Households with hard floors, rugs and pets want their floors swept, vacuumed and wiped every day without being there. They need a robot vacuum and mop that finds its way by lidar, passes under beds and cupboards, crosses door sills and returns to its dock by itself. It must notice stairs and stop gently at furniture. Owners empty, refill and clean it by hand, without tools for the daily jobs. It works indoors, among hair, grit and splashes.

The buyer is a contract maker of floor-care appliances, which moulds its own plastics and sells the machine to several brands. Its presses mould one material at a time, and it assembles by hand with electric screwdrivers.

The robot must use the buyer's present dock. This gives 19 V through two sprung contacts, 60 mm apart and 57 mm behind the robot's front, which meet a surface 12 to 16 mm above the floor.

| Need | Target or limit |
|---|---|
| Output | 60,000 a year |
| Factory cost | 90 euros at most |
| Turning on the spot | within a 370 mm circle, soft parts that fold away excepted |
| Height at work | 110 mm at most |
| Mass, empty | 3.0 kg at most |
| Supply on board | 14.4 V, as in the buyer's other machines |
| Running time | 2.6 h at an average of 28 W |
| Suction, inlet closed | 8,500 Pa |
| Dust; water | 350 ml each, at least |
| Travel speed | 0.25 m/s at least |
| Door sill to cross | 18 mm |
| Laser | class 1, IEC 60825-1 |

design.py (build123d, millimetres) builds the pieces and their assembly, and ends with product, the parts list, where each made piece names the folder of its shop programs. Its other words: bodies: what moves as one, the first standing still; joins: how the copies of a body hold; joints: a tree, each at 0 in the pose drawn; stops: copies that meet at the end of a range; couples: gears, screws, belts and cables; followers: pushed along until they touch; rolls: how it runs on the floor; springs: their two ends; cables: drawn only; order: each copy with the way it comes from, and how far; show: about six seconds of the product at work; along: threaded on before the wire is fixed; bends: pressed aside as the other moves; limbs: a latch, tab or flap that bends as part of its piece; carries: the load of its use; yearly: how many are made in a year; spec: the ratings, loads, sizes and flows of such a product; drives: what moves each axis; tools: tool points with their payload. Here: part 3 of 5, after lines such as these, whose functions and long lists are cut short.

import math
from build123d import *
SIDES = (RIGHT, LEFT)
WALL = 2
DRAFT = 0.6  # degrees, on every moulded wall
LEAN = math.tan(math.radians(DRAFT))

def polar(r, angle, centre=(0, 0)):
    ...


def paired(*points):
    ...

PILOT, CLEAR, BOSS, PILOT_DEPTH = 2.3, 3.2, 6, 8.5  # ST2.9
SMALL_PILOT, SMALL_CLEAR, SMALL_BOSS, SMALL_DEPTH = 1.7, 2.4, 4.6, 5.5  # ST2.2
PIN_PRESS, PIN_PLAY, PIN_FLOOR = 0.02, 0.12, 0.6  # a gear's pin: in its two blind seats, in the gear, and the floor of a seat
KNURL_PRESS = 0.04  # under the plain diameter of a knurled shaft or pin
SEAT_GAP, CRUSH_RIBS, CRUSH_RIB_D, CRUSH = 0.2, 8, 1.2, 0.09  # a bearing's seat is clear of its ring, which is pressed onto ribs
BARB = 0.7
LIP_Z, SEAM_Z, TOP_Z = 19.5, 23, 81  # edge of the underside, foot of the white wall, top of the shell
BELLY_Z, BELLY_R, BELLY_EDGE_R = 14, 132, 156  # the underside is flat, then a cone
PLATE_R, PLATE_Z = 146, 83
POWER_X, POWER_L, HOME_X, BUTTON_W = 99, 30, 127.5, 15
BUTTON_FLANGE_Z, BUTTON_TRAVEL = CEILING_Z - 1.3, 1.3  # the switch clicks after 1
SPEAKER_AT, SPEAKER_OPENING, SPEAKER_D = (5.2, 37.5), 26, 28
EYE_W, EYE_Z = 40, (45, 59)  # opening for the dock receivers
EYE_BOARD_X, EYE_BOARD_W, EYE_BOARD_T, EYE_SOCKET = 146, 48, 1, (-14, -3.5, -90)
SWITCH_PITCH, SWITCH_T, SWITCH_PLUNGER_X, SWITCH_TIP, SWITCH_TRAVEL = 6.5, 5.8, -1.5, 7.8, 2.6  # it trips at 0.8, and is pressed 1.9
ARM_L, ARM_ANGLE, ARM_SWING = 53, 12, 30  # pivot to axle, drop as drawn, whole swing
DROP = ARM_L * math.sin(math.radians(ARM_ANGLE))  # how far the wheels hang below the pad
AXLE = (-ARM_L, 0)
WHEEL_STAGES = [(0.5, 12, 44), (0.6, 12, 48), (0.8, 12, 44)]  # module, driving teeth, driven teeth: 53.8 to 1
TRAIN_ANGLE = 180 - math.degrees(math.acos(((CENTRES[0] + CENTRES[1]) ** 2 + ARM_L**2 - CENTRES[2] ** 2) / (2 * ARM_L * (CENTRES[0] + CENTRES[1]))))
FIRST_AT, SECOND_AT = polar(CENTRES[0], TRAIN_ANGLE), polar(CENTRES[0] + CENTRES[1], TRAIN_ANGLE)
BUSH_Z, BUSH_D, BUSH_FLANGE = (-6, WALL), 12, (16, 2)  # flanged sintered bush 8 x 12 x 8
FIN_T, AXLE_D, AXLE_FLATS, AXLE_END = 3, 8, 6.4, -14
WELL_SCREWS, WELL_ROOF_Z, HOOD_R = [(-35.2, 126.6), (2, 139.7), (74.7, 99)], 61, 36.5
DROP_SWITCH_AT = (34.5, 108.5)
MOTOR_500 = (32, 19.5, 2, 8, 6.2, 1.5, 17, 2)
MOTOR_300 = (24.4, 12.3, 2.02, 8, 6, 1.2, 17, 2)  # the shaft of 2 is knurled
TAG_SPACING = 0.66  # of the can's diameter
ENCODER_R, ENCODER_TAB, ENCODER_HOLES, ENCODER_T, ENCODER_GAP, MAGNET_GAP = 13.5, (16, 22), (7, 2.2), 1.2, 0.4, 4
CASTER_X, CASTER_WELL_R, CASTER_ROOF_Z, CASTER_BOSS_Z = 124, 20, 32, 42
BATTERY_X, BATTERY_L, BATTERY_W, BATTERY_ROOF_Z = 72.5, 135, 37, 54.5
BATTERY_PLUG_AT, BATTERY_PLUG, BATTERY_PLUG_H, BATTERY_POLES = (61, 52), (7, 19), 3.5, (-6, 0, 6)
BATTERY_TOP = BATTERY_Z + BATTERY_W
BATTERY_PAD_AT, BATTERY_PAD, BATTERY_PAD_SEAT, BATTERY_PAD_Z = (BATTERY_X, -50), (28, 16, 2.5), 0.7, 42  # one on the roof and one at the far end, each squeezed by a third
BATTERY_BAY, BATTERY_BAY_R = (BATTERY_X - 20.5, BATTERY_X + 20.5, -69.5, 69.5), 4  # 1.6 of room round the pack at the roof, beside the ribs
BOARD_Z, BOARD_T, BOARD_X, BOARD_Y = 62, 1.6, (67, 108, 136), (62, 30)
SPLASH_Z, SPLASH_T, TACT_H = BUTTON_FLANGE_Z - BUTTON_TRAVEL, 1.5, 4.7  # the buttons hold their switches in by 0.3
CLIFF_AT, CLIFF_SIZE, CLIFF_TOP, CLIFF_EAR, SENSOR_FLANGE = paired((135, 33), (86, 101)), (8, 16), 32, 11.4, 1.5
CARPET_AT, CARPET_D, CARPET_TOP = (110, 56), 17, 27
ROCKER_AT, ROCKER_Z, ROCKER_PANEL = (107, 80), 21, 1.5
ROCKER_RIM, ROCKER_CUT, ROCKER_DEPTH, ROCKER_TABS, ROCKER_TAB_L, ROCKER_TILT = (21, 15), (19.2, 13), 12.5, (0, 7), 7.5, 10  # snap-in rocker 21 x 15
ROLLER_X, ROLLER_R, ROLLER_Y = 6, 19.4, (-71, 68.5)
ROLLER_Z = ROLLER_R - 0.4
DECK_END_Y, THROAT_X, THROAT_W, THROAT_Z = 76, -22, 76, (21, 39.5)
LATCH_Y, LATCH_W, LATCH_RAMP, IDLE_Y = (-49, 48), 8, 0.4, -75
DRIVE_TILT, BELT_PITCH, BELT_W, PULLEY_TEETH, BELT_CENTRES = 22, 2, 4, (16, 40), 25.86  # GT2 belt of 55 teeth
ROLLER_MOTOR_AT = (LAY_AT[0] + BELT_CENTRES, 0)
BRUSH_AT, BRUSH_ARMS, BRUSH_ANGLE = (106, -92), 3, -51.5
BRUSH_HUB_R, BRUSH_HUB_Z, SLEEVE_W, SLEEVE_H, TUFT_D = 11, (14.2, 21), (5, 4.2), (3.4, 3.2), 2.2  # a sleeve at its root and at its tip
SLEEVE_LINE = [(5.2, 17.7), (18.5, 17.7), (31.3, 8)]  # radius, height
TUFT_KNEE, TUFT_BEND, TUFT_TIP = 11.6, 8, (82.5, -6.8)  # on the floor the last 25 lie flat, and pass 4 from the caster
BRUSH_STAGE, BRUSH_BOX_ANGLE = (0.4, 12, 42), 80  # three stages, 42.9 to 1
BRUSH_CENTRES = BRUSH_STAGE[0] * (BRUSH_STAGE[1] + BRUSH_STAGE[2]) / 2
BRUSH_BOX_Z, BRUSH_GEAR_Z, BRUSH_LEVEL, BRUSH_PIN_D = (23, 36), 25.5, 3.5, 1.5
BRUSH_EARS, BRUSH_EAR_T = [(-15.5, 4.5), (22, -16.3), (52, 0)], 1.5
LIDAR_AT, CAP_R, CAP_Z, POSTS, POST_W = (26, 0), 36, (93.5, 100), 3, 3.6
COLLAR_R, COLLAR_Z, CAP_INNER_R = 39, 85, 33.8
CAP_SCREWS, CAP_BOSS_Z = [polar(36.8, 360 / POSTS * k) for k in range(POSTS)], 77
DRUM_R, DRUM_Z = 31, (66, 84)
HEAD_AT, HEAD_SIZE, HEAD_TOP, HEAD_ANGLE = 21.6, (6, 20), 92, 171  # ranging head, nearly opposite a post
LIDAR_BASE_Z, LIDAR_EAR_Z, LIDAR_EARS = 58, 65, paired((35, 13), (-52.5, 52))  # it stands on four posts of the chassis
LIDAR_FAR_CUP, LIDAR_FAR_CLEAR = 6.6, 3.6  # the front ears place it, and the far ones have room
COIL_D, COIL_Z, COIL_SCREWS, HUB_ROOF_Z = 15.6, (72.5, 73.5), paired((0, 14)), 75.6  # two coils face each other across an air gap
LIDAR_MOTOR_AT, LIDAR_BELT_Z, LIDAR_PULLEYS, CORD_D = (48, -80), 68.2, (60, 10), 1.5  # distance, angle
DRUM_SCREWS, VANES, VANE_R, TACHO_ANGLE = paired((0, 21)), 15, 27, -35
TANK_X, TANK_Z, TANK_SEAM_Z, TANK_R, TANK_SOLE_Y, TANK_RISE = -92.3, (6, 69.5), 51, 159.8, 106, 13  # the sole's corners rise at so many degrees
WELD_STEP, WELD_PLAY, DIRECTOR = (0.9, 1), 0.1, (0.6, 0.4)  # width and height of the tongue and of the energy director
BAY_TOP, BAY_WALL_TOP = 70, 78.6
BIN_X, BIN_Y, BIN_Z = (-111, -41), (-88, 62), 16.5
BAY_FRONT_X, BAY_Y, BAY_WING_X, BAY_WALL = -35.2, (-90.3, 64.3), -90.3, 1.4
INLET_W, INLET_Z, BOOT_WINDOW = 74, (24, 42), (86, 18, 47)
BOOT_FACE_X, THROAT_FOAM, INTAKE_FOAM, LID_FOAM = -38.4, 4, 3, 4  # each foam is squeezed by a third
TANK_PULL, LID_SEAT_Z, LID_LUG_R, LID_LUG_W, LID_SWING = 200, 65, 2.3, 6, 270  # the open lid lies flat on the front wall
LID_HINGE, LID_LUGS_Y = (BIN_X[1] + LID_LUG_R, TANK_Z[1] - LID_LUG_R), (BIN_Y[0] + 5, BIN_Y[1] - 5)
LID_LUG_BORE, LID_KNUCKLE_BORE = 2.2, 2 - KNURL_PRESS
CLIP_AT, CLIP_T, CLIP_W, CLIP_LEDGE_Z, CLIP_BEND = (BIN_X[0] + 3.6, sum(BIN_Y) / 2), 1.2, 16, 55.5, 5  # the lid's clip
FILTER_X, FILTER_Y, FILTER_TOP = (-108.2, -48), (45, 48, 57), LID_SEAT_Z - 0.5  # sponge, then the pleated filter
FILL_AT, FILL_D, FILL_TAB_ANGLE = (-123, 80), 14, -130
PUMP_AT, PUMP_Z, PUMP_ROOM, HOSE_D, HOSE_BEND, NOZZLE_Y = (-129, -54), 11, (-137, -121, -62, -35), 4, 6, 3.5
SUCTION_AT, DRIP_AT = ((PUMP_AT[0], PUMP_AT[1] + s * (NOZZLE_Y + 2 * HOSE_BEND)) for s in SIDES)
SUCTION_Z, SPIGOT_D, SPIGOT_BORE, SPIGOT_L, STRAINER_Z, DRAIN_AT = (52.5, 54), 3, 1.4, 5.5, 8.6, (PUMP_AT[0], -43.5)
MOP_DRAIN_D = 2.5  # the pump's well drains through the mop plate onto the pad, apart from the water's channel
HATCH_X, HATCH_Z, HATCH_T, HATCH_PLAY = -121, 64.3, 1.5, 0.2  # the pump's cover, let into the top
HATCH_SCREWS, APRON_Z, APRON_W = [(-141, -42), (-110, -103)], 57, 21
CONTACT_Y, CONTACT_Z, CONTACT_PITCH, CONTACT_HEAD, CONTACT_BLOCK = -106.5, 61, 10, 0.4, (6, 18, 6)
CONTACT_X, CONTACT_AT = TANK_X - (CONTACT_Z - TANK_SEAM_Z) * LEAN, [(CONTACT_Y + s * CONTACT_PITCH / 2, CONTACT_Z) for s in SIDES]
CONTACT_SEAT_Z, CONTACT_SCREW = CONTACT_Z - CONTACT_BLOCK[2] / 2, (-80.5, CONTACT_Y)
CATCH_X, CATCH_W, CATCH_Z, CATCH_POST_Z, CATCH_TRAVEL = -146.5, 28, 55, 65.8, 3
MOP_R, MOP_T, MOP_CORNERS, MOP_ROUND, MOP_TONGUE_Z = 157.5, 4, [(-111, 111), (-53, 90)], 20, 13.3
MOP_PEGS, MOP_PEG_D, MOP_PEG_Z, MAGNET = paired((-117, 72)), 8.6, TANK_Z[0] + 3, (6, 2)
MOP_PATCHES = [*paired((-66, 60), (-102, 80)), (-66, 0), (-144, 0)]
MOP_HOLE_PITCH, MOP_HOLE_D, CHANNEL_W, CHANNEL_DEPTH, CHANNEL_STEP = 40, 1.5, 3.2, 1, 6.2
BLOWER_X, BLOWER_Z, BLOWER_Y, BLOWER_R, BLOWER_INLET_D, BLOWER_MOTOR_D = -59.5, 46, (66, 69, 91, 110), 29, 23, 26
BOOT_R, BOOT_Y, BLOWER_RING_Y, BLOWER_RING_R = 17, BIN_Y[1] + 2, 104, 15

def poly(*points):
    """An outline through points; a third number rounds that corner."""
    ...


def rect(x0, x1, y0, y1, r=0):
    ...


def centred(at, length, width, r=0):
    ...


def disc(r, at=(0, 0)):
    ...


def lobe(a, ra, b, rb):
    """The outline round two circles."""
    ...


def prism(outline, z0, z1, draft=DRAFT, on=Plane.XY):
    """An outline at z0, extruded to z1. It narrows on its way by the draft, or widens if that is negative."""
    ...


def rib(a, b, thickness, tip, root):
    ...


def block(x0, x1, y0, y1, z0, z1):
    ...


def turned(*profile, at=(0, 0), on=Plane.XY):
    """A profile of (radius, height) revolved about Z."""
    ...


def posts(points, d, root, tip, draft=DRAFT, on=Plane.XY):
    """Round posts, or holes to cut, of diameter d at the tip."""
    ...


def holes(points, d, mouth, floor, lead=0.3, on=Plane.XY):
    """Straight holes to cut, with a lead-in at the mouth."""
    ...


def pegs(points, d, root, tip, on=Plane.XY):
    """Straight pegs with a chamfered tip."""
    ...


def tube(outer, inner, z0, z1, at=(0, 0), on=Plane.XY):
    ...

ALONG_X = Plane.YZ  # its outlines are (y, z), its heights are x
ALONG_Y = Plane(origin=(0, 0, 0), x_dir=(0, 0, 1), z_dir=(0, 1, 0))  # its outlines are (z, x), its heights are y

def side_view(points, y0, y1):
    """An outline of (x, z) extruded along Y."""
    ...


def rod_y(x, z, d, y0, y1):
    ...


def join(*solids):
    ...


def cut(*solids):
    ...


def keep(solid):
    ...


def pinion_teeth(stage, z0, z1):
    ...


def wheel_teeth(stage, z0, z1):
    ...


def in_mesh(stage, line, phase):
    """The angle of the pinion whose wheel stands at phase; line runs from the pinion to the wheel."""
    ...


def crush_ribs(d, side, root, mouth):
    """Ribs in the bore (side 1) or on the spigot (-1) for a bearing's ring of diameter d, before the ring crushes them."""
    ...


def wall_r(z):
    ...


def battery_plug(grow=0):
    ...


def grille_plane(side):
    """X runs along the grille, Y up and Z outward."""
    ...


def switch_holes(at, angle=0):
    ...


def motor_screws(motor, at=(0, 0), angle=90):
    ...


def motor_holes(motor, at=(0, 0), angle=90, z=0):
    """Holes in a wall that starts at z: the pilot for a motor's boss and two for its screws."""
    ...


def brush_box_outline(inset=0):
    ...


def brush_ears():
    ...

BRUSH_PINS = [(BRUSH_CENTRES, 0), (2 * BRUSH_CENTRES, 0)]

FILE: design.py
def make_brush_cover():
    low, top = BRUSH_BOX_Z[1], BRUSH_BOX_Z[1] + WALL
    with BuildPart() as cover:
        join(prism(brush_box_outline() + brush_ears(), low, top, 0), *posts(BRUSH_PINS[:1], 3.4, low + 1, BRUSH_GEAR_Z + 2 * BRUSH_LEVEL - 0.3))
        join(*pegs(BRUSH_PINS[:1], 4, top - 1, top + 0.2 + PIN_FLOOR))  # shuts the first pin in, as the motor does the second
        cut(*[h.mirror(Plane.XY.offset(top / 2)) for h in motor_holes(MOTOR_500, (3 * BRUSH_CENTRES, 0))], *holes([(0, 0)], 3.15, low, top), *holes(BRUSH_PINS, BRUSH_PIN_D - PIN_PRESS, BRUSH_GEAR_Z, top + 0.2, 0),
            *holes(BRUSH_EARS, CLEAR, top, low, 0))
    return cover.part


def make_brush_pinion():
    with BuildPart() as pinion:
        join(pinion_teeth(BRUSH_STAGE, 0, BRUSH_LEVEL))
        cut(*holes([(0, 0)], MOTOR_500[2] - KNURL_PRESS, BRUSH_LEVEL, 0, 0.15))
    return pinion.part


def make_brush_gear():
    with BuildPart() as wheel:
        join(pinion_teeth(BRUSH_STAGE, 0, BRUSH_LEVEL), wheel_teeth(BRUSH_STAGE, BRUSH_LEVEL, 2 * BRUSH_LEVEL - 0.5))
        cut(*holes([(0, 0)], BRUSH_PIN_D + PIN_PLAY, 0, 2 * BRUSH_LEVEL, 0))
    return wheel.part


def brush_square(grow=0):
    return centred((0, 0), 4.9 + 2 * grow, 4.9 + 2 * grow, 0.5)


def make_brush_spindle():
    low, top = BRUSH_HUB_Z
    with BuildPart() as spindle:
        join(wheel_teeth(BRUSH_STAGE, BRUSH_GEAR_Z, BRUSH_GEAR_Z + BRUSH_LEVEL - 0.5), *posts([(0, 0)], 6.95, BRUSH_GEAR_Z + 1, top), prism(brush_square(), top + 0.2, low + 3.4),
             *posts([(0, 0)], 3, BRUSH_GEAR_Z + 1, BRUSH_BOX_Z[1] + WALL))
        cut(*posts([(0, 0)], SMALL_PILOT - 0.15, low + 3.4, BRUSH_GEAR_Z))
    return spindle.part


SLEEVE_WAY = (Vector(*SLEEVE_LINE[2]) - Vector(*SLEEVE_LINE[1])).normalized()
SLEEVE_Z, SLEEVE_HEAD, TUFT_ROOT = SLEEVE_LINE[0][1] - SLEEVE_H[0] / 2, (8.4, 6), 7  # outer radius and width of the head


def make_brush_hub():
    (low, top), slot = BRUSH_HUB_Z, SLEEVE_W[0] - 0.4
    with BuildPart() as hub:
        join(turned((0, low), (BRUSH_HUB_R - 4, low), (BRUSH_HUB_R, low + 0.8), (BRUSH_HUB_R - 0.1, top), (0, top)))
        cut(turned((5, top), (5.1, SLEEVE_Z), (BRUSH_HUB_R - 2.1, SLEEVE_Z), (BRUSH_HUB_R - 2, top)), prism(brush_square(0.06), top + 0.2, low + 3.4),
            *holes([(0, 0)], SMALL_CLEAR, low, top, 0), *holes([(0, 0)], 4.6, low, low + 1.9, 0),
            *[prism(rect(7, BRUSH_HUB_R + 1, -slot / 2, slot / 2).rotate(Axis.Z, 360 * k / BRUSH_ARMS), SLEEVE_Z, top, -DRAFT) for k in range(BRUSH_ARMS)])  # the slots squeeze the sleeves
    return hub.part


def sleeve_body():
    start, knee, end = (Vector(*p) for p in SLEEVE_LINE)
    (root_h, tip_h), (root_w, tip_w), (head_r, head_w), top = SLEEVE_H, SLEEVE_W, SLEEVE_HEAD, BRUSH_HUB_Z[1]
    across, up = Vector(-SLEEVE_WAY.Y, SLEEVE_WAY.X), Vector(0, 1)
    bend = (across + up) / (1 + across.Y)
    upper, lower = ([(p.X, p.Y) for p in (start + up * s * root_h / 2, knee + bend * s * root_h / 2, end + across * s * tip_h / 2)] for s in (1, -1))
    half = [(start.X, root_w / 2), (knee.X, root_w / 2), (end.X + 2, tip_w / 2)]
    with BuildPart() as sleeve:  # soft, so that it folds away from a sill or a skirting board
        join(side_view([(start.X, top), (BRUSH_HUB_R, top), (BRUSH_HUB_R, upper[0][1]), (*upper[1], 14), upper[2], lower[2], (*lower[1], 14 - root_h), lower[0]], -root_w, root_w))
        keep(prism(poly(*half, *[(r, -y) for r, y in half[::-1]]), 0, top, 0))
        join(block(start.X, head_r, -head_w / 2, head_w / 2, SLEEVE_Z, top))
    return sleeve.part


def make_brush_sleeve():
    with BuildPart() as sleeve:
        add(sleeve_body())
        cut(make_brush_tuft())
    return sleeve.part


def make_brush_tuft():
    end, way = Vector(SLEEVE_LINE[2][0], 0, SLEEVE_LINE[2][1]), Vector(SLEEVE_WAY.X, 0, SLEEVE_WAY.Y)
    root, knee, tip = end - way * TUFT_ROOT, end + way * TUFT_KNEE, Vector(TUFT_TIP[0], 0, TUFT_TIP[1])
    with BuildPart() as tuft:
        with BuildLine() as line:
            Line(root, knee - way * TUFT_BEND)
            bend = TangentArc(knee - way * TUFT_BEND, knee + (tip - knee).normalized() * TUFT_BEND, tangent=way)
            Line(bend @ 1, tip)
        with BuildSketch(Plane(origin=root, z_dir=way)):
            Circle(TUFT_D / 2)
        sweep(path=line.wire())
    return tuft.part


def make_felt_washer():
    with BuildPart() as washer:
        join(tube(20, 6.8, 0, 1.5))
    return washer.part


# Lidar

def cap_windows(outer=45):
    """The three windows between the cap's posts."""
    r, low, high = CAP_INNER_R - 1, COLLAR_Z, CAP_Z[0]
    band = turned((r, low + 0.3), (outer, low - 0.3 * (outer - r) / 2.4), (outer, high + 0.3 * (outer - r) / 2.4), (r, high - 0.3))
    half = [(4.6, low - 3), (4.6, low - 0.4), (POST_W / 2, low + 0.5, 2), (POST_W / 2, high - 0.5, 2), (4.6, high + 0.4), (4.6, high + 3)]
    post = poly(*[(s * u, *rest) for s in SIDES for u, *rest in half[::s]])
    return band - [prism(post, 20, 60, 0, ALONG_X.rotated((0, 0, 360 * k / POSTS))) for k in range(POSTS)]


def make_lidar_cap():
    low, top = CAP_Z
    with BuildPart() as cap:
        join(turned((0, top), (CAP_R - 0.1, top, 1.5), (CAP_R, low), (CAP_R, COLLAR_Z), (COLLAR_R, PLATE_Z - 0.2), (COLLAR_R, TOP_Z), (COLLAR_R - 1.6, TOP_Z), (CAP_INNER_R + 0.2, PLATE_Z),
                    (CAP_INNER_R, top - WALL), (0, top - WALL)))
        cut(cap_windows(CAP_R + 1))
        join(*posts(CAP_SCREWS, SMALL_BOSS - 0.2, PLATE_Z - 0.3, CAP_BOSS_Z))
        cut(*holes(CAP_SCREWS, SMALL_PILOT, CAP_BOSS_Z, CAP_BOSS_Z + 5.2))
    return cap.part


LIDAR_MOTOR_XY = polar(*LIDAR_MOTOR_AT)
DRUM_WALL_R = (LIDAR_PULLEYS[0] - CORD_D) / 2


def make_lidar_base():
    low, top, seat, spigot = LIDAR_BASE_Z, LIDAR_BASE_Z + WALL, DRUM_Z[0], (20 - SEAT_GAP) / 2
    with BuildPart() as base:
        plate = disc(28) + lobe((0, 0), 20, LIDAR_MOTOR_XY, 13) + [lobe((0, 0), 10, p, 5.3) for p in LIDAR_EARS]
        join(*[prism(plate, low + WALL / 2, z, 2) for z in (low, top)], *posts(LIDAR_EARS, 9, low + 1, LIDAR_EAR_Z + WALL),
             *[rib((0, 0), p, 1.4, top + 2.4, low + 1) for p in LIDAR_EARS], *posts(COIL_SCREWS, SMALL_BOSS + 0.6, low + 1, low + SMALL_DEPTH + 1.5))
        join(turned((0, low + 1), (11.6, low + 1), (11.5, seat), (spigot + 0.03, seat), (spigot - 0.03, seat + 6.5), (spigot - 0.4, seat + 7), (0, seat + 7)), *crush_ribs(20, -1, seat - 1, seat + 6.5))  # 6804 seat
        cut(turned((0, low), (8.1, low), (8, low + 4), (8, low + 7), (8.1, seat + 7), (0, seat + 7)), *motor_holes(MOTOR_300, LIDAR_MOTOR_XY, LIDAR_MOTOR_AT[1] + 90, low),
            *holes(LIDAR_EARS[:2], CLEAR, low, LIDAR_EAR_Z + WALL, 0), *posts(LIDAR_EARS[:2], BOSS, low, LIDAR_EAR_Z),
            *holes(LIDAR_EARS[2:], LIDAR_FAR_CLEAR, low, LIDAR_EAR_Z + WALL, 0), *posts(LIDAR_EARS[2:], LIDAR_FAR_CUP, low, LIDAR_EAR_Z), prism(centred((VANE_R, 0), 7.2, 4.4).rotate(Axis.Z, TACHO_ANGLE), low, top, 0),
            *posts(COIL_SCREWS, SMALL_PILOT - 0.06, low, low + SMALL_DEPTH), *holes([(-DRUM_SCREWS[1][1], 0)], 6, low, top, 0))  # a driver reaches the drum's screws through the last
    return base.part


def make_lidar_drum():
    low, top, bore = DRUM_Z[0], DRUM_Z[1] - WALL, (32 + SEAT_GAP) / 2
    with BuildPart() as drum:
        join(turned((bore + 0.03, low + 0.3), (bore + 0.35, low), (DRUM_R, low), (DRUM_R, low + 0.9), (DRUM_WALL_R, low + 1.4), (DRUM_WALL_R, LIDAR_BELT_Z + 1), (DRUM_WALL_R - 0.15, top), (DRUM_WALL_R - 1.6, top), (DRUM_WALL_R - 1.8, low + WALL),
                    (18, low + WALL), (17.9, HUB_ROOF_Z), (COIL_D / 2 + 0.1, HUB_ROOF_Z), (COIL_D / 2 + 0.1, low + 7.9), (14.6, low + 7.9), (14.6, low + 7), (bore - 0.04, low + 7)),
             *crush_ribs(32, 1, low + 7.5, low + 0.3))  # 6804 seat
        vane = prism(centred((VANE_R, 0), 1.2, 5), low + 1, low - 3, 0)  # for the speed sensor
        join(*[vane.rotate(Axis.Z, 360 * k / VANES) for k in range(1, VANES)])
        cut(*holes(DRUM_SCREWS, SMALL_CLEAR, low - 4, low + WALL, 0))
    return drum.part


def make_drum_lid():
    low, top = LIDAR_BELT_Z + 0.9, DRUM_Z[1]
    with BuildPart() as lid:
        join(turned((0, top), (DRUM_R - 0.2, top, 1), (DRUM_R, low + 0.5), (DRUM_WALL_R + 0.15, low), (DRUM_WALL_R, top - WALL), (0, top - WALL)),
             *posts(DRUM_SCREWS, SMALL_BOSS - 0.2, top - 1, DRUM_Z[0] + WALL), *posts(paired((0, 10)), 2.4, top - 1, HUB_ROOF_Z + 1))  # two pins hold the receiver down
        cut(prism(centred((HEAD_AT, 0), HEAD_SIZE[0] + 0.3, HEAD_SIZE[1] + 0.3, 1), top - WALL, top, 0), *posts(DRUM_SCREWS, SMALL_PILOT - 0.2, DRUM_Z[0] + WALL, DRUM_Z[0] + 14))
    return lid.part


PULLEY_Z, PULLEY_HUB_D, PULLEY_RIM, PULLEY_GROOVE, PULLEY_BORE = (LIDAR_BASE_Z + WALL + 1.8, LIDAR_BELT_Z + 1.8), 6, (12, 3.6), 1.7, 2  # reamed


def make_lidar_pulley():
    (low, top), r = PULLEY_Z, LIDAR_PULLEYS[1] / 2
    with BuildPart() as wheel:
        hub, rim, step = PULLEY_HUB_D / 2, PULLEY_RIM[0] / 2, top - low - PULLEY_RIM[1]
        join(turned((0, 0), (hub - 0.3, 0), (hub, 0.3), (hub, step, 0.3), (rim, step), (rim, top - low), (0, top - low)))
        cut(tube(20, 2 * r - CORD_D, LIDAR_BELT_Z - low - PULLEY_GROOVE / 2, LIDAR_BELT_Z - low + PULLEY_GROOVE / 2), *holes([(0, 0)], PULLEY_BORE, 0, top - low, 0))
    return wheel.part


# Container for dust and water, with the mop

def tank_wings(inset, z):
    """The rear crescent from the seam to z, or with an inset the room in it."""
    r, seam = TANK_R - inset, TANK_SEAM_Z
    edge = [(r - 0.4, 24), (r - 1.2, 11), (r - 2.4, z)] if z < seam else [(r - (z - seam) * LEAN, z)]
    solid = turned((0, seam), (r, seam), *edge, (0, z)) & prism(rect(-175, TANK_X - inset, -175, 175), seam, z)
    if z < seam:  # the corners rise toward the chassis
        y, rise = TANK_SOLE_Y - inset / 9, 40 * math.tan(math.radians(TANK_RISE))
        return solid - [prism(poly((s * y, z - 1), (s * y, z), (s * (y + 40), z + rise), (s * (y + 40), z - 1)), -170, -80, 0, ALONG_X) for s in SIDES]
    return solid & side_view([(-170, seam), (TANK_X - inset, seam), (TANK_X - inset - 0.2, z, 4 - inset), (-170, z)], -170, 170)


def bin_plan(inset):
    return rect(BIN_X[0] + inset, BIN_X[1] - inset, BIN_Y[0] + inset, BIN_Y[1] - inset, max(3 - inset, 1))


def bin_block(inset, z, draft=DRAFT):
    return prism(bin_plan(inset), TANK_SEAM_Z, z, draft)


def pump_plan(grow):
    x0, x1, y0, y1 = PUMP_ROOM
    return rect(x0 - grow, x1 + grow, y0 - grow, y1 + grow, 1 + grow)


def pump_block(grow, z, draft):
    return prism(pump_plan(grow), TANK_SEAM_Z, z, draft)


def water_plan(grow):
    """The water's room at the seam, grown into its walls."""
    return (disc(TANK_R - WALL + grow) & rect(-175, TANK_X - WALL + grow, -175, 175)) - bin_plan(grow) - pump_plan(WALL - grow)


def bin_inlet(x0=BIN_X[1] - 3, x1=BIN_X[1] + 1):
    return prism(rect(-INLET_W / 2, INLET_W / 2, *INLET_Z, 3), x0, x1, 0, ALONG_X)


def bin_outlet(y0=BIN_Y[1] - 3, y1=BIN_Y[1] + 1):
    """Widest at the seam, so that each half forms its share."""
    half, (low, high) = BLOWER_INLET_D / 2 - 1, (BLOWER_Z - 10, BLOWER_Z + 10)
    x, seam = BLOWER_X, TANK_SEAM_Z
    return side_view([(x - half + 0.3, low, 7), (x + half - 0.3, low, 7), (x + half, seam), (x + half - 0.2, high, 4), (x - half + 0.2, high, 4), (x - half, seam)], y0, y1)


def spigot(at, root, way):
    return pegs([at], SPIGOT_D, root - way, root + way * SPIGOT_L)


def filter_guides(z):
    """Ribs that hold the filters off the outlet wall and close round their front edge."""
    y = BIN_Y[1] - 1
    return [prism(rect(FILTER_X[1], FILTER_X[1] + 1.4, FILTER_Y[0] - 1.5, y), TANK_SEAM_Z, z, -DRAFT),
            *[prism(rect(x - 1.7, x + 1.7, y0, y1), TANK_SEAM_Z, z, -DRAFT) for x in (FILTER_X[0] + 0.2, FILTER_X[1] - 0.8) for y0, y1 in ((FILTER_Y[2] + 0.4, y), (FILTER_Y[0] - 1.4, FILTER_Y[0] - 0.1))]]


def magnet_seats(way):
    return holes(MOP_PEGS, MAGNET[0] + 0.2, MOP_PEG_Z, MOP_PEG_Z + way * MAGNET[1], 0)


def make_tank_base():
    sole, floor, seam, (x, y) = TANK_Z[0], TANK_Z[0] + WALL, TANK_SEAM_Z, PUMP_AT
    with BuildPart() as base:
        join(tank_wings(0, sole), bin_block(0, BIN_Z))
        cut(tank_wings(WALL, floor) - bin_block(0, sole, -DRAFT) - pump_block(WALL, sole, -DRAFT), pump_block(0, floor, DRAFT),
            bin_block(WALL, floor) - prism(rect(TANK_X - WALL - 0.4, 0, -170, 170), BIN_Z + WALL, 0, -DRAFT))
        join(prism(water_plan(WELD_STEP[0]), seam, seam + WELD_STEP[1], 0) - prism(water_plan(0), seam, seam + WELD_STEP[1], 0))  # tongue
        join(*[rib - block(TANK_X - 2, 0, -170, 170, 0, BIN_Z + 1) for rib in filter_guides(floor - 1)], *posts(MOP_PEGS, MOP_PEG_D + 3.4, sole + 1, MOP_PEG_Z + MAGNET[1] + 1.5), *spigot(DRIP_AT, floor, 1),
             prism(rect(FILTER_X[0] - 1, TANK_X - 1.5, FILTER_Y[0] + 2, FILTER_Y[0] + 4), BIN_Z + WALL, floor - 1, -DRAFT))
        for side in SIDES:  # ribs hold the pump off the floor of its drained well
            join(prism(centred((x + side * 7, y), 3.2, 1.4), PUMP_Z + 17, floor - 1, -DRAFT), prism(centred((x + side * 6.5, y + 8.5), 4.2, 1.4), PUMP_Z + 28, floor - 1, -DRAFT))
        cut(bin_inlet(), bin_outlet(), *holes(MOP_PEGS, MOP_PEG_D + 0.4, sole, MOP_PEG_Z), *magnet_seats(1), *holes([DRIP_AT], SPIGOT_BORE, sole, floor + SPIGOT_L, 0), *holes([DRAIN_AT], 2, sole, floor, 0))
        # Energy directors stand on the tongue all round the water, and on the dust walls ahead of it. They are drawn as moulded: the top lands on them
        # 0.3 above its place, and their melt fills the gap beside them
        (width, height), tongue = DIRECTOR, WELD_STEP[0]
        ahead = block(TANK_X - WALL + tongue, 0, -170, 170, 0, 90) - bin_outlet()
        for plan, wall, face, part in ((lambda u: water_plan(tongue - u), tongue, seam + WELD_STEP[1], block(-170, 0, -170, 170, 0, 90)), (bin_plan, WALL, seam, ahead)):
            foot = face - width * height / 2 / wall
            cut(prism(plan(-0.1), foot, face, 0) - prism(plan(wall + 0.1), foot, face, 0) & part)
            join(prism(plan((wall - width) / 2), foot, foot + height, 30) - prism(plan((wall + width) / 2), foot, foot + height, -30) & part)
    return base.part


def catch_pocket(grow=0, back=-170):
    return prism(rect(back, CATCH_X + 7 + grow, -CATCH_W / 2 - grow, CATCH_W / 2 + grow), CATCH_Z - grow, TANK_Z[1] + 1, -DRAFT)


def fill_recess(grow=0):
    return lobe(FILL_AT, FILL_D / 2 + 2.2 + grow, polar(17, FILL_TAB_ANGLE, FILL_AT), 5 + grow)


def finger_pocket(grow=0):
    return prism(rect(BIN_X[0] - 17 - grow, BIN_X[0] - 0.5 + grow / 2, CLIP_AT[1] - 12 - grow, CLIP_AT[1] + 12 + grow, 2), LID_SEAT_Z - 7 - grow, TANK_Z[1] + 1, -DRAFT)


def hatch_outline(grow=0):
    """Plan of the pump's cover: over the well, and on to the front of the right wing."""
    over_well = disc(TANK_R - 3.8 + grow) & rect(HATCH_SCREWS[0][0] - 4.5 - grow, BIN_X[0] - 4.3 + grow, -105, PUMP_ROOM[3] + 3 + grow, 3 + grow)
    return over_well + rect(HATCH_X - grow, TANK_X + 10, -145, BIN_Y[0] - 4.3 + grow)


def apron_pocket(grow=0):
    return prism(rect(TANK_X - 10 - grow, TANK_X + 10, CONTACT_Y - APRON_W / 2 - grow, CONTACT_Y + APRON_W / 2 + grow, 2 + grow), APRON_Z - grow, HATCH_Z + 0.5, -DRAFT)


def suction_bay(grow=0):
    """A side room of the pump's well, over the water."""
    x, y = SUCTION_AT
    return prism(rect(x - 3.6 - grow, x + 3.6 + grow, y - 3.6 - grow, PUMP_ROOM[2] + 1, 1 + grow), SUCTION_Z[0 if grow else 1], TANK_Z[1], -DRAFT)


def make_tank_top():
    top, roof, (hinge_x, hinge_z) = TANK_Z[1], TANK_Z[1] - WALL, LID_HINGE
    (back, front), (right, left), (clip_x, clip_y) = BIN_X, BIN_Y, CLIP_AT
    with BuildPart() as cover:
        join(tank_wings(0, top), bin_block(0, top))
        solid = [bin_block(0, top, -DRAFT), pump_block(WALL, top, -DRAFT), catch_pocket(WALL), finger_pocket(WALL), prism(fill_recess(1.8), roof - WALL, top, 0),
                 block(back - 2.5, 0, right - 2.5, left + 2.5, LID_SEAT_Z - 1.5, top), prism(hatch_outline(WALL), HATCH_Z - 1.8, top, -DRAFT), apron_pocket(1.8), suction_bay(1.6),
                 *posts(HATCH_SCREWS, SMALL_BOSS + 0.2, HATCH_Z, HATCH_Z - SMALL_DEPTH - 2)]
        cut(tank_wings(WALL, roof) - solid, bin_block(WALL, LID_SEAT_Z - WALL), catch_pocket(), finger_pocket(), bin_outlet())
        # the recess for the pump's cover; under it the dry well, the pocket for the contacts, and a spigot through the floor to the water
        cut(prism(hatch_outline(), HATCH_Z, top, -DRAFT), pump_block(0, top, -DRAFT), suction_bay(), apron_pocket(), *holes(HATCH_SCREWS, SMALL_PILOT, HATCH_Z, HATCH_Z - SMALL_DEPTH))
        join(*spigot(SUCTION_AT, SUCTION_Z[0], -1), *spigot(SUCTION_AT, SUCTION_Z[1], 1))
        cut(*holes([SUCTION_AT], SPIGOT_BORE, SUCTION_Z[0] - SPIGOT_L, SUCTION_Z[1] + SPIGOT_L, 0))
        # the lid's opening, seat and hinge lugs, and the ledge for its clip
        cut(prism(rect(back + WALL + 0.15, front - 6.4, right + WALL + 0.15, left - WALL - 0.15, 1), LID_SEAT_Z - 3, top, 0),
            prism(rect(back - 0.6, 0, right - 0.6, left + 0.6), LID_SEAT_Z, top + 1, -DRAFT))
        lug = lobe((hinge_z, hinge_x), LID_LUG_R, (LID_SEAT_Z - 0.7, front - 0.7), 1.2)
        join(*[prism(lug, y - LID_LUG_W, y + LID_LUG_W, 0, ALONG_Y) & prism(centred((hinge_x, y), 20, LID_LUG_W), LID_SEAT_Z - 3, top + 1) for y in LID_LUGS_Y])
        ledge = [(back + 1, CLIP_LEDGE_Z), (clip_x - 0.3, CLIP_LEDGE_Z), (clip_x - 0.3, CLIP_LEDGE_Z + 0.5), (back + WALL, LID_SEAT_Z - 0.5), (back + 1, LID_SEAT_Z - 0.5)]
        join(side_view(ledge, clip_y - CLIP_W / 2, clip_y + CLIP_W / 2), *filter_guides(LID_SEAT_Z - 1), *posts([(CATCH_X, 0)], BOSS, CATCH_Z - 1, CATCH_POST_Z))
        cut(*[rod_y(*LID_HINGE, LID_LUG_BORE, y - LID_LUG_W, y + LID_LUG_W) for y in LID_LUGS_Y], prism(fill_recess(), roof, top, 0), *holes([FILL_AT], FILL_D, roof, roof - WALL),
            *posts([(CATCH_X, 0)], PILOT - 0.15, CATCH_POST_Z, CATCH_POST_Z - PILOT_DEPTH - 2))
        cut(prism(water_plan(WELD_STEP[0] + WELD_PLAY), TANK_SEAM_Z, TANK_SEAM_Z + WELD_STEP[1], 0) - prism(water_plan(-0.3), 0, top, 0))  # step for the weld's tongue
    return cover.part


def stud_holes(x1=TANK_X + 1):
    return holes(CONTACT_AT, 2 - KNURL_PRESS, x1, TANK_X - HATCH_T - 0.5, 0, ALONG_X)


def make_pump_cover():
    top, roof = TANK_Z[1], TANK_Z[1] - HATCH_T
    with BuildPart() as cover:
        join(prism(hatch_outline(-HATCH_PLAY), HATCH_Z, top), prism(rect(TANK_X - HATCH_T - 0.4, TANK_X + 1, CONTACT_Y - APRON_W / 2 + HATCH_PLAY, CONTACT_Y + APRON_W / 2 - HATCH_PLAY), HATCH_Z, APRON_Z + HATCH_PLAY))
        keep(tank_wings(0, top))
        cut(prism(hatch_outline(-HATCH_PLAY - 1.25), APRON_Z, roof) & tank_wings(HATCH_T, roof))
        # cups for the screws, a pin that holds the pump down, and the holes of the contact studs
        join(*posts(HATCH_SCREWS, 7, roof + 0.5, HATCH_Z), *posts([(PUMP_AT[0] + 4.8, PUMP_AT[1])], 2.6, roof + 0.5, PUMP_Z + 32))
        cut(*posts(HATCH_SCREWS, SMALL_BOSS, top, HATCH_Z + HATCH_T), *holes(HATCH_SCREWS, SMALL_CLEAR, top, HATCH_Z, 0), *stud_holes())
    return cover.part


def make_bin_lid():
    top, (hinge_x, hinge_z), (back, front), (right, left), (x, y) = TANK_Z[1], LID_HINGE, BIN_X, BIN_Y, CLIP_AT
    ends = [lug - side * (LID_LUG_W / 2 + 0.3) for lug, side in zip(LID_LUGS_Y, SIDES)]
    with BuildPart() as lid:
        join(prism(rect(back - 0.2, front - 2.2, right - 0.2, left + 0.2, 1.5) + rect(front - 4, hinge_x, *ends) + centred((back, y), 13, 20, 2), top - WALL, top, 0))
        join(*[rod_y(hinge_x, hinge_z, 2 * LID_LUG_R - 0.2, end, end - side * 9) for end, side in zip(ends, SIDES)])
        # the clip holds at 45 degrees, and lets go at a pull of 14 to 23 N on the tab
        tip, root = x - 0.3 - BARB, CLIP_LEDGE_Z + 0.25
        clip = [(x - 0.1, top - 1), (x, root), (tip, root - 1), (tip, root - 1.4), (x, root - 3.6), (x + CLIP_T - 0.1, root - 3.6), (x + CLIP_T + 0.1, top - 1)]
        join(side_view(clip, y - CLIP_W, y + CLIP_W) & prism(centred(CLIP_AT, 10, CLIP_W), top, TANK_SEAM_Z))
        cut(*[rod_y(*LID_HINGE, LID_KNUCKLE_BORE, end + side, end - side * 7) for end, side in zip(ends, SIDES)])
    return lid.part


def make_lid_gasket():
    (back, front), (right, left) = BIN_X, BIN_Y
    with BuildPart() as gasket:
        join(prism(rect(back + 0.2, front - 2.6, right + 0.2, left - 0.2, 2), 0, LID_FOAM, 0))
        cut(prism(rect(back + 3.4, front - 6.6, right + 3.4, FILTER_Y[0] - 1, 1), 0, LID_FOAM, 0))
    return gasket.part


def make_inlet_flap():
    with BuildPart() as flap:
        join(prism(rect(-INLET_W / 2 - 2, INLET_W / 2 + 2, INLET_Z[0] - 2, INLET_Z[1] + 7, 3), 0, 0.5, 0))
    return flap.part


def make_sponge_filter():
    with BuildPart() as sponge:
        join(prism(rect(FILTER_X[0] - 0.6, FILTER_X[1], BIN_Z + WALL, FILTER_TOP, 1), 0, FILTER_Y[1] - FILTER_Y[0], 0))
    return sponge.part


def make_fill_plug():
    r = FILL_D / 2
    with BuildPart() as plug:
        join(turned((0, WALL - 0.1), (r + 2, WALL - 0.1, 0.5), (r + 2, 0), (r + 0.35, 0), (r + 0.35, -2.2), (r + 0.8, -2.7), (r - 0.6, -5), (r - 2, -5), (r - 2.1, -0.5), (0, -0.5)))
        join(prism(lobe((0, 0), r, polar(12, FILL_TAB_ANGLE), 4), 0.8, WALL - 0.1, 0))  # pull tab
        cut(*holes([(0, 0)], 1.3, WALL, -1, 0))  # vent
    return plug.part


def thumb_rest(x=-170):
    return prism(rect(-CATCH_W / 2 + 2.5, CATCH_W / 2 - 2.5, CATCH_Z + CATCH_TRAVEL + WALL, TANK_Z[1] - 2.4, 1.5), CATCH_X - 7.7, x, -DRAFT, ALONG_X)


def make_catch():
    top, half, foot = TANK_Z[1] - 0.2, CATCH_W / 2 - 0.25, CATCH_Z + CATCH_TRAVEL
    face = -wall_r(BAY_TOP) + WALL + 0.2
    with BuildPart() as catch:
        join(prism(disc(TANK_R - 0.3) & rect(-170, CATCH_X + 6.7, -half, half), foot, top))
        hollow = rect(face + 4.5, CATCH_X + 5.2, -half + 1.5, half - 1.5, 1)
        cut(prism(hollow, foot, CATCH_POST_Z - WALL), prism(hollow, top, CATCH_POST_Z))
        join(side_view([(face, top - 0.5), (face, top + 2.8), (face + 0.8, top + 2.8), (face + 4.3, top), (face + 4.3, top - 0.5)], -5, 5))  # barb
        cut(*holes([(CATCH_X, 0)], BOSS + 0.5, CATCH_POST_Z, foot, 0), thumb_rest())
    return catch.part


def mop_outline(inset=0):
    (x0, y0), (x1, y1) = MOP_CORNERS
    out = (x0 - x1, y0 - y1)
    half = [(x1 - inset, y1 - inset * 0.8, 3), (x0 + out[0], y0 + out[1] - inset * 1.1)]
    outline = (disc(MOP_R - inset) & poly(*half, *[(x, -y, *r) for x, y, *r in half[::-1]])).face()
    return outline.fillet_2d(MOP_ROUND - inset, [corner for corner in outline.vertices() if corner.X < x1 - 10 and abs(corner.Y) > y1])


def make_mop_plate():
    low, top = MOP_T, TANK_Z[0]
    with BuildPart() as plate:
        join(prism(mop_outline(0.3), low, top, 0), prism(mop_outline(0.5) & rect(TANK_X + 0.1, 0, -170, 170), top - 0.5, MOP_TONGUE_Z), *pegs(MOP_PEGS, MOP_PEG_D, top - 0.5, MOP_PEG_Z))
        cut(prism(mop_outline(2.2) & rect(TANK_X + 1.8, 0, -170, 170), MOP_TONGUE_Z, top))
        # a channel takes the water to the middle and forks twice, so that the way to each of four holes is equally long
        feed, cross, last = (DRIP_AT[0] + k * CHANNEL_STEP for k in range(3))
        forks, pitch = [s * MOP_HOLE_PITCH for s in SIDES], MOP_HOLE_PITCH
        ends = [[(last, y + s * pitch / 2) for s in SIDES] for y in forks]
        runs = [(DRIP_AT, (feed, 0)), ((feed, 0), (cross, 0)), [(cross, y) for y in forks], *[((cross, y), (last, y)) for y in forks], *ends]
        cut(*[prism(lobe(a, CHANNEL_W / 2, b, CHANNEL_W / 2), top - CHANNEL_DEPTH, top, 0) for a, b in runs], *holes(ends[0] + ends[1], MOP_HOLE_D, low, top, 0),
            *holes([DRAIN_AT], MOP_DRAIN_D, low, top, 0), *[prism(centred(p, 20.6, 40.6, 1), low, low + 0.9, 0) for p in MOP_PATCHES], *magnet_seats(-1))
    return plate.part


def make_mop_pad():
    with BuildPart() as pad:
        join(prism(mop_outline(), 0, MOP_T, 0))
    return pad.part


def make_intake_boot():
    shoulder, (start, seat, _, _) = BAY_Y[1] + 1.3, BLOWER_Y
    bore = BLOWER_INLET_D / 2
    with BuildPart() as boot:
        join(turned((bore, BOOT_Y), (BOOT_R, BOOT_Y), (BOOT_R, shoulder), (BOOT_R + 1.5, shoulder), (BOOT_R + 1.5, seat), (bore + 1.25, seat), (bore + 1.25, start), (bore, start)))
    return boot.part


def make_intake_gasket():
    with BuildPart() as gasket:
        join(tube(2 * BOOT_R - 1, BLOWER_INLET_D + 2, 0, INTAKE_FOAM))
    return gasket.part


def make_blower_ring():
    bore, end, r = (BLOWER_MOTOR_D - 0.7) / 2, BLOWER_Y[3] - BLOWER_RING_Y, BLOWER_RING_R
    with BuildPart() as ring:  # its flange and lip take the gasket's push
        join(turned((bore, -3), (r + 2, -3), (r + 2, -1.3), (r, -1.3), (r, end + 1.5), (10, end + 1.5), (10, end), (bore, end)))
    return ring.part


# Bought parts, to their sizes

def screw(d, length, head, height, point):
    with BuildPart() as part:
        tip = [(0.1 * d, -length), (d / 2, -length + 0.8 * d)] if point else [(0.38 * d, -length), (d / 2, -length + 0.12 * d)]
        join(turned((0, -length), *tip, (d / 2, 0), (head / 2, 0), (head / 2, height * 0.5), (head * 0.32, height), (0, height)))
        cut(*[prism(centred((0, 0), *size), height * 0.45, height, 0) for size in ((head * 0.5, d * 0.2), (d * 0.2, head * 0.5))])
    return part.part


def ring(outer, inner, height):
    with BuildPart() as part:
        join(tube(outer, inner, 0, height))
    return part.part


def dowel(d, length, edge=None):
    with BuildPart() as part:
        Cylinder(d / 2, length, align=(Align.CENTER, Align.CENTER, Align.MIN))
        chamfer(part.edges().filter_by(GeomType.CIRCLE), edge or d / 10)
    return part.part


def make_axle_bush():
    with BuildPart() as bush:
        join(tube(BUSH_D, AXLE_D, *BUSH_Z), tube(BUSH_FLANGE[0], AXLE_D, BUSH_Z[0], BUSH_Z[0] + BUSH_FLANGE[1]))
    return bush.part


def make_e_clip():
    with BuildPart() as clip:
        join(tube(7, 3.2, 0, 0.6))
        cut(prism(poly((0, -1.2), (4, -1.7), (4, 1.7), (0, 1.2)), 0, 0.6, 0))
    return clip.part


def motor_can(motor, rear_shaft=False):
    d, length, shaft, _, boss, boss_h, _, thread = motor
    cap, back = min(length / 6, 5.5), 2.5 if length > 20 else 1
    with BuildPart() as can:
        join(turned((0, boss_h), (boss / 2, boss_h), (boss / 2, 0), (d / 2, 0, 0.9), (d / 2, cap - length), (d / 2 - 0.5, cap - length), (d / 2 - 0.5, -length), (3.2, -length), (3.2, -length - back), (0, -length - back)))
        join(*[prism(centred((s * d * TAG_SPACING / 2, 0), 0.4, 2), -length, -length - back - 1.5, 0) for s in SIDES])
        cut(*holes([(0, 0)], shaft + 0.04, boss_h, -length - back if rear_shaft else -4, 0), *holes(motor_screws(motor, angle=0), thread, 0, -4, 0))
    return can.part


def motor_shaft(motor, rear_shaft=False):
    with BuildPart() as shaft:
        join(*pegs([(0, 0)], motor[2], -motor[1] - MAGNET_GAP - 3 if rear_shaft else -3.9, motor[3]))
    return shaft.part


def make_switch_case():
    with BuildPart() as case:
        join(block(-6.4, 6.4, -1.5, 5, 0, SWITCH_T), *[block(x - 0.25, x + 0.25, -5, -1, 2.3, 3.5) for x in (-5.08, 0, 5.08)])
        cut(*holes(switch_holes((0, 0)), 2, 0, SWITCH_T, 0), rod_y(SWITCH_PLUNGER_X, SWITCH_T / 2, 1.7, 3.8 - SWITCH_TRAVEL, 6))
    return case.part


def make_switch_plunger():
    with BuildPart() as plunger:
        join(turned((0, 3.8), (0.8, 3.8), (0.8, SWITCH_TIP, 0.6), (0, SWITCH_TIP), at=(SWITCH_T / 2, SWITCH_PLUNGER_X), on=ALONG_Y))
    return plunger.part


def make_tact_body():
    with BuildPart() as body:
        join(block(-3, 3, -3, 3, 0, 3.5), *[block(-4.5, 4.5, y - 0.35, y + 0.35, 0, 0.3) for y in (-2.25, 2.25)])
        cut(*holes([(0, 0)], 3.6, 3.5, 2.5 - BUTTON_TRAVEL, 0))
    return body.part


def make_tact_button():
    with BuildPart() as key:
        join(*pegs([(0, 0)], 3.5, 2.5, TACT_H))
    return key.part


def make_rocker_housing():
    length, width = ROCKER_CUT
    end = length / 2 - 0.2
    with BuildPart() as housing:
        join(prism(centred((0, 0), *ROCKER_RIM, 1), 0, 2, 0), prism(centred((0, 0), length - 0.3, width - 0.3), 0, -ROCKER_DEPTH, 0),
             *[side_view([(s * end, -0.8), (s * (end + 0.75), -2.9), (s * end, -8)], -2.9, 2.9) for s in SIDES],  # snap wedges
             *[block(x - 0.4, x + 0.4, -2.4, 2.4, -ROCKER_DEPTH - ROCKER_TAB_L, -ROCKER_DEPTH) for x in ROCKER_TABS])
        cut(prism(centred((0, 0), length - 2.3, width - 1.7), -4.6, 2, 0), rod_y(0, 1, 1.3, 0.4 - width / 2, width / 2 - 0.4))
    return housing.part


def make_rocker():
    """About its pivot."""
    r, half = ROCKER_CUT[0] / 2 - 1.3, ROCKER_CUT[1] / 2
    rise = 1.3 + r * math.tan(math.radians(ROCKER_TILT))
    with BuildPart() as rocker:
        join(side_view([(0, 1.3), (r, rise), (r, -2), (-r, -2), (-r, rise)], 1 - half, half - 1) & rod_y(0, 0, 2 * r, -half, half), rod_y(0, 0, 1.2, 0.45 - half, half - 0.45))
    return rocker.part

def make_battery():
    r = BATTERY_W / 4
    with BuildPart() as pack:
        join(*[rod_y(x, z, 2 * r + 0.1, -BATTERY_L / 2, BATTERY_L / 2) for x in (-r + 0.05, r - 0.05) for z in (r + 0.05, 3 * r - 0.05)], block(-2 * r + 1, 2 * r - 1, -BATTERY_L / 2, BATTERY_L / 2, r, 3 * r),
             block(-r, r, -BATTERY_L / 2, BATTERY_L / 2, 1, BATTERY_W - 1))
        join(prism(battery_plug(1).moved(Pos(-BATTERY_X, 0)), 3 * r, BATTERY_W + 0.05, 0))  # contact plate
    return pack.part


def make_battery_contacts():
    """Its springs are drawn pressed in by 2 of their 3."""
    x, y = BATTERY_PLUG_AT
    with BuildPart() as contacts:
        join(prism(battery_plug(1.5), BATTERY_ROOF_Z, BATTERY_ROOF_Z + 0.8, 0), prism(battery_plug(), BATTERY_ROOF_Z, BATTERY_ROOF_Z + BATTERY_PLUG_H, 0),
             *[side_view([(x - 2.5, BATTERY_ROOF_Z + 0.2), (x - 0.8, BATTERY_TOP + 0.05), (x + 0.8, BATTERY_TOP + 0.05), (x + 2.5, BATTERY_ROOF_Z + 0.2)], y + v - 1.2, y + v + 1.2) for v in BATTERY_POLES])
    return contacts.part


def make_cliff_sensor():
    with BuildPart() as sensor:
        join(prism(centred((0, 0), CLIFF_SIZE[0] - 0.3, CLIFF_SIZE[1] - 0.3, 1), 0, -11),
             prism(centred((0, 0), CLIFF_SIZE[0] + 2.4, CLIFF_SIZE[1] + 2.4, 1) + lobe((0, 6), 4, (0, CLIFF_EAR), 2.3), 0, SENSOR_FLANGE, 0))
        cut(*holes([(0, -3.5), (0, 3.5)], 4.5, -11, -9.5, 0), *holes([(0, CLIFF_EAR)], SMALL_CLEAR, 0, SENSOR_FLANGE, 0))
    return sensor.part


def make_carpet_sensor():
    with BuildPart() as sensor:
        join(prism(disc(CARPET_D / 2 + 0.2), 0, -12), *posts([(0, 0)], CARPET_D + 3, 0, SENSOR_FLANGE, 0))  # the sleeve is squeezed by 0.2
        cut(*holes([(0, 0)], 12, -12, -11.4, 0))
    return sensor.part


def make_wall_sensor():
    with BuildPart() as sensor:
        join(prism(centred((0, 0), 15.76, 7, 1), 0, 8, -DRAFT))
        cut(*[rod_y(x, 4, 4.5, -4, -2.5) for x in (-3.5, 3.5)])
    return sensor.part


def make_speaker():
    with BuildPart() as speaker:
        join(turned((0, -1.4), (4.8, -2), (11.5, -0.6), (12, 0), (SPEAKER_D / 2, 0), (SPEAKER_D / 2, -1.1), (11.4, -3.1), (6.75, -3.1), (6.75, -5), (0, -5)))
    return speaker.part


def make_blower_case():
    start, face, back, end = BLOWER_Y
    r, bore, can = BLOWER_R, BLOWER_INLET_D / 2, BLOWER_MOTOR_D / 2
    with BuildPart() as case:
        join(turned((bore, start), (bore + 2, start), (bore + 2, face), (r, face, 4), (r, back, 2), (can, back), (can, end, 1.5), (0, end), (0, back - 6), (1.55, back - 6), (1.55, back - 8),
                    (r - 6, back - 8), (r - 6, back - 1.5), (r - 1.5, back - 1.5), (r - 1.5, face + 1.5, 2.5), (bore, face + 1.5)))
        cut(*[prism(centred((r - 4, 0), 3.6, 11, 1.5).rotate(Axis.Z, 36 * k), back - 2, back + 1, 0) for k in range(10)])  # outlet slots
        join(*[block(-bore - 1, bore + 1, -0.5, 0.5, start, start + 2).rotate(Axis.Z, 60 * k) for k in range(3)])  # finger guard
    return case.part


def make_blower_impeller():
    _, face, back, _ = BLOWER_Y
    with BuildPart() as impeller:
        join(turned((0, face + 4), (3, face + 4), (5, back - 10.2), (BLOWER_R - 4, back - 10.2), (BLOWER_R - 4, back - 9), (1.5, back - 9), (1.5, back - 6), (0, back - 6)))
        blade = prism(poly((9, 0), (18, 4.5), (23, 9.5), (22.3, 10), (17.5, 5.3), (8.7, 0.8)), face + 2.5, back - 10, 0)
        join(*[blade.rotate(Axis.Z, 40 * k) for k in range(9)])
    return impeller.part


def make_pump():
    with BuildPart() as pump:
        join(prism(disc(6) & centred((0, 0), 10, 20), 0, 17, 0), prism(centred((0, 0), 14.6, 14.6, 3), 17, 32, 0), *pegs(paired((0, NOZZLE_Y)), SPIGOT_D, 31, 37))
        cut(*holes(paired((0, NOZZLE_Y)), SPIGOT_BORE, 37, 24, 0), rod_y(0, 25, SPIGOT_BORE, -NOZZLE_Y, NOZZLE_Y))
    return pump.part


def hose(knee, tail):
    """Up from a nozzle, over a bend that starts at the knee, and down to the height of the tail."""
    nozzle = PUMP_Z + 33
    with BuildPart() as line:
        with BuildLine(Plane.YZ) as path:
            Line((0, nozzle), (0, knee))
            ThreePointArc((0, knee), (HOSE_BEND, knee + HOSE_BEND), (2 * HOSE_BEND, knee))
            Line((2 * HOSE_BEND, knee), (2 * HOSE_BEND, tail))
        with BuildSketch(Plane.XY.offset(nozzle)):
            Circle(HOSE_D / 2)
            Circle(1.25, mode=Mode.SUBTRACT)
        sweep(path=path.line)
    return line.part


def make_strainer():
    with BuildPart() as strainer:
        join(tube(7, 5, 0, 4), tube(7, SPIGOT_BORE, 4, 5), *spigot((0, 0), 5, 1), *[block(-3, 3, v - 0.15, v + 0.15, 0, 0.3).rotate(Axis.Z, a) for v in (-1, 1) for a in (0, 90)])
        cut(*holes([(0, 0)], SPIGOT_BORE, 3, 5 + SPIGOT_L, 0))
    return strainer.part


def make_contact_stud():
    with BuildPart() as stud:
        join(turned((0, CONTACT_HEAD), (2, CONTACT_HEAD), (2.5, 0), (1, 0), (1, -5), (0, -5)))
    return stud.part


def make_contact_block():
    """Its pins point aft, the way the container comes, and are drawn pressed in by half their stroke."""
    (depth, width, height), face, tip = CONTACT_BLOCK, BAY_WING_X - 0.3, CONTACT_X + CONTACT_HEAD
    with BuildPart() as contacts:
        join(block(face, face + depth, CONTACT_Y - width / 2, CONTACT_Y + width / 2, CONTACT_SEAT_Z, CONTACT_SEAT_Z + height),
             prism(lobe((face + depth - 1, CONTACT_Y), 3.5, CONTACT_SCREW, 2.4), CONTACT_SEAT_Z, CONTACT_SEAT_Z + SENSOR_FLANGE, 0),
             *[turned((0, tip), (1, tip, 0.8), (1, face + 1), (0, face + 1), at=p, on=ALONG_X) for p in CONTACT_AT])
        cut(*holes([CONTACT_SCREW], SMALL_CLEAR, CONTACT_SEAT_Z, CONTACT_SEAT_Z + SENSOR_FLANGE, 0))
    return contacts.part


def make_pleated_filter():
    (x0, x1), depth, low = FILTER_X, FILTER_Y[2] - FILTER_Y[1], BIN_Z + WALL
    with BuildPart() as cassette:
        join(block(x0, x1 - 0.4, low, FILTER_TOP + 0.5, 0, depth))
        cut(*[block(x, x + 1.8, low + 2, FILTER_TOP - 1.5, 0, depth) for x in (x0 + 2.2 + 3 * k for k in range(19))])
    return cassette.part


def make_antenna():
    with BuildPart() as antenna:
        join(prism(centred((0, 0), 10, 28, 1), 0, 0.5, 0))
    return antenna.part


def make_hook_and_loop():
    with BuildPart() as patch:
        join(prism(centred((0, 0), 20, 40, 1), 0, 0.9, 0))
    return patch.part


def make_ranging_head():
    with BuildPart() as head:
        join(prism(centred((HEAD_AT, 0), *HEAD_SIZE, 1), DRUM_Z[0] + WALL, HEAD_TOP, 0))
        cut(*holes([(-5, HEAD_TOP - 3.3), (5, HEAD_TOP - 3.3)], 4.6, HEAD_AT + HEAD_SIZE[0] / 2, HEAD_AT + 2, 0, ALONG_X))  # laser and receiver
    return head.part


def make_link_transmitter():
    with BuildPart() as link:
        join(prism(disc(12) + lobe(COIL_SCREWS[0], 3, COIL_SCREWS[1], 3), LIDAR_BASE_Z - 1.6, LIDAR_BASE_Z, 0), *pegs([(0, 0)], COIL_D, LIDAR_BASE_Z, COIL_Z[0]))
        cut(*holes(COIL_SCREWS, SMALL_CLEAR, LIDAR_BASE_Z - 1.6, LIDAR_BASE_Z, 0), *holes([(0, 0)], 4, COIL_Z[0], COIL_Z[0] - 3, 0))
    return link.part


def make_link_receiver():
    with BuildPart() as link:
        join(prism(disc(12), HUB_ROOF_Z, HUB_ROOF_Z + 1, 0), *pegs([(0, 0)], COIL_D, HUB_ROOF_Z, COIL_Z[1]))
        cut(*holes([(0, 0)], 4, COIL_Z[1], COIL_Z[1] + 1, 0))  # infrared diode on the axis
    return link.part


def make_tacho():
    with BuildPart() as fork:
        join(block(-3.5, 3.5, -2.1, 2.1, 0, 7.4), block(-4.5, 4.5, -2.8, 2.8, -1.2, 0))
        cut(block(-1.5, 1.5, -3, 3, 4, 8))
    return fork.part


def belt_line(r0, r1, centres):
    return lobe((0, 0), r0, (centres, 0), r1)


def make_round_belt():
    path = belt_line(LIDAR_PULLEYS[0] / 2, LIDAR_PULLEYS[1] / 2, LIDAR_MOTOR_AT[0]).outer_wire()
    with BuildPart() as belt:
        with BuildSketch(Plane(origin=path @ 0, z_dir=path % 0)):
            Circle(CORD_D / 2)
        sweep(path=path)
    return belt.part


def make_timing_belt():
    small, large = (n * BELT_PITCH / (2 * math.pi) for n in PULLEY_TEETH)
    with BuildPart() as belt:  # its teeth lie in the pulleys' grooves
        join(prism(belt_line(large + 0.5, small + 0.5, BELT_CENTRES) - belt_line(large - 0.26, small - 0.26, BELT_CENTRES), -BELT_W / 2, BELT_W / 2, 0))
    return belt.part


# Where the pieces stand

BODY = Pos(0, 0, DROP)
FLIP = Rot(180, 0, 0)
UPRIGHT = Rot(90, 0, 0)
DRIVE = BODY * Pos(ROLLER_X, DECK_END_Y, ROLLER_Z) * ALONG_Y.location * Rot(0, 0, DRIVE_TILT)
ROLLER = BODY * Pos(ROLLER_X, 0, ROLLER_Z) * ALONG_Y.location * Rot(0, 0, DRIVE_TILT)
IDLE = BODY * Pos(ROLLER_X, IDLE_Y, ROLLER_Z) * UPRIGHT
BRUSH_BOX = BODY * Pos(*BRUSH_AT) * Rot(0, 0, BRUSH_BOX_ANGLE)
BRUSH = BODY * Pos(*BRUSH_AT) * Rot(0, 0, BRUSH_ANGLE)
BRUSH_MOTOR = BRUSH_BOX * Pos(3 * BRUSH_CENTRES, 0, BRUSH_BOX_Z[1] + WALL) * FLIP * Rot(0, 0, 90)
ROLLER_MOTOR = DRIVE * Pos(*ROLLER_MOTOR_AT) * Rot(0, 0, 90)
LIDAR = BODY * Pos(*LIDAR_AT)
DRUM = LIDAR * Rot(0, 0, HEAD_ANGLE)
LIDAR_MOTOR = LIDAR * Pos(*LIDAR_MOTOR_XY, LIDAR_BASE_Z) * Rot(0, 0, LIDAR_MOTOR_AT[1] + 90)
BLOWER = BODY * Pos(BLOWER_X, 0, BLOWER_Z) * ALONG_Y.location
CASTER = BODY * Pos(CASTER_X, 0)
PUMP = BODY * Pos(*PUMP_AT)
BIN_FRONT = BODY * Pos(BIN_X[1], 0, TANK_SEAM_Z) * Rot(0, DRAFT, 0) * Pos(0, 0, -TANK_SEAM_Z) * ALONG_X.location
EYE_BOARD = BODY * Pos(EYE_BOARD_X, 0, sum(EYE_Z) / 2) * ALONG_X.location
BATTERY_PADS = [BODY * Pos(*BATTERY_PAD_AT, BATTERY_ROOF_Z + BATTERY_PAD_SEAT - BATTERY_PAD[2]),
                BODY * Pos(BATTERY_X, BATTERY_BAY[2], BELLY_Z) * Rot(-90 - DRAFT, 0, 0) * Pos(0, BELLY_Z - BATTERY_PAD_Z)]
BRUSH_SPOKES = [BRUSH * Rot(0, 0, 360 * k / BRUSH_ARMS) for k in range(BRUSH_ARMS)]
GRILLE = {s: BODY * grille_plane(s).location for s in SIDES}
ROCKER = BODY * Pos(*ROCKER_AT, ROCKER_Z) * FLIP * Rot(0, 0, 90)
TACT = [BODY * Pos(x, 0, BOARD_Z + BOARD_T) for x in (POWER_X, HOME_X)]
DROP_SWITCH = [BODY * Pos(DROP_SWITCH_AT[0], s * DROP_SWITCH_AT[1], WELL_ROOF_Z) * Rot(0, 0, -90) for s in SIDES]

LAST_LINE = math.degrees(math.atan2(AXLE[1] - SECOND_AT[1], AXLE[0] - SECOND_AT[0]))
SECOND_PHASE = in_mesh(WHEEL_STAGES[2], LAST_LINE, -ARM_ANGLE)
FIRST_PHASE = in_mesh(WHEEL_STAGES[1], TRAIN_ANGLE, SECOND_PHASE)
PINION_PHASE = in_mesh(WHEEL_STAGES[0], TRAIN_ANGLE, FIRST_PHASE)
BRUSH_PHASES = [in_mesh(BRUSH_STAGE, 180, BRUSH_ANGLE - BRUSH_BOX_ANGLE)]
for _ in range(2):
    BRUSH_PHASES.append(in_mesh(BRUSH_STAGE, 180, BRUSH_PHASES[-1]))

WHEEL_SPRING = (8, 0.8, 63.8)  # outside, wire, length between post and lug
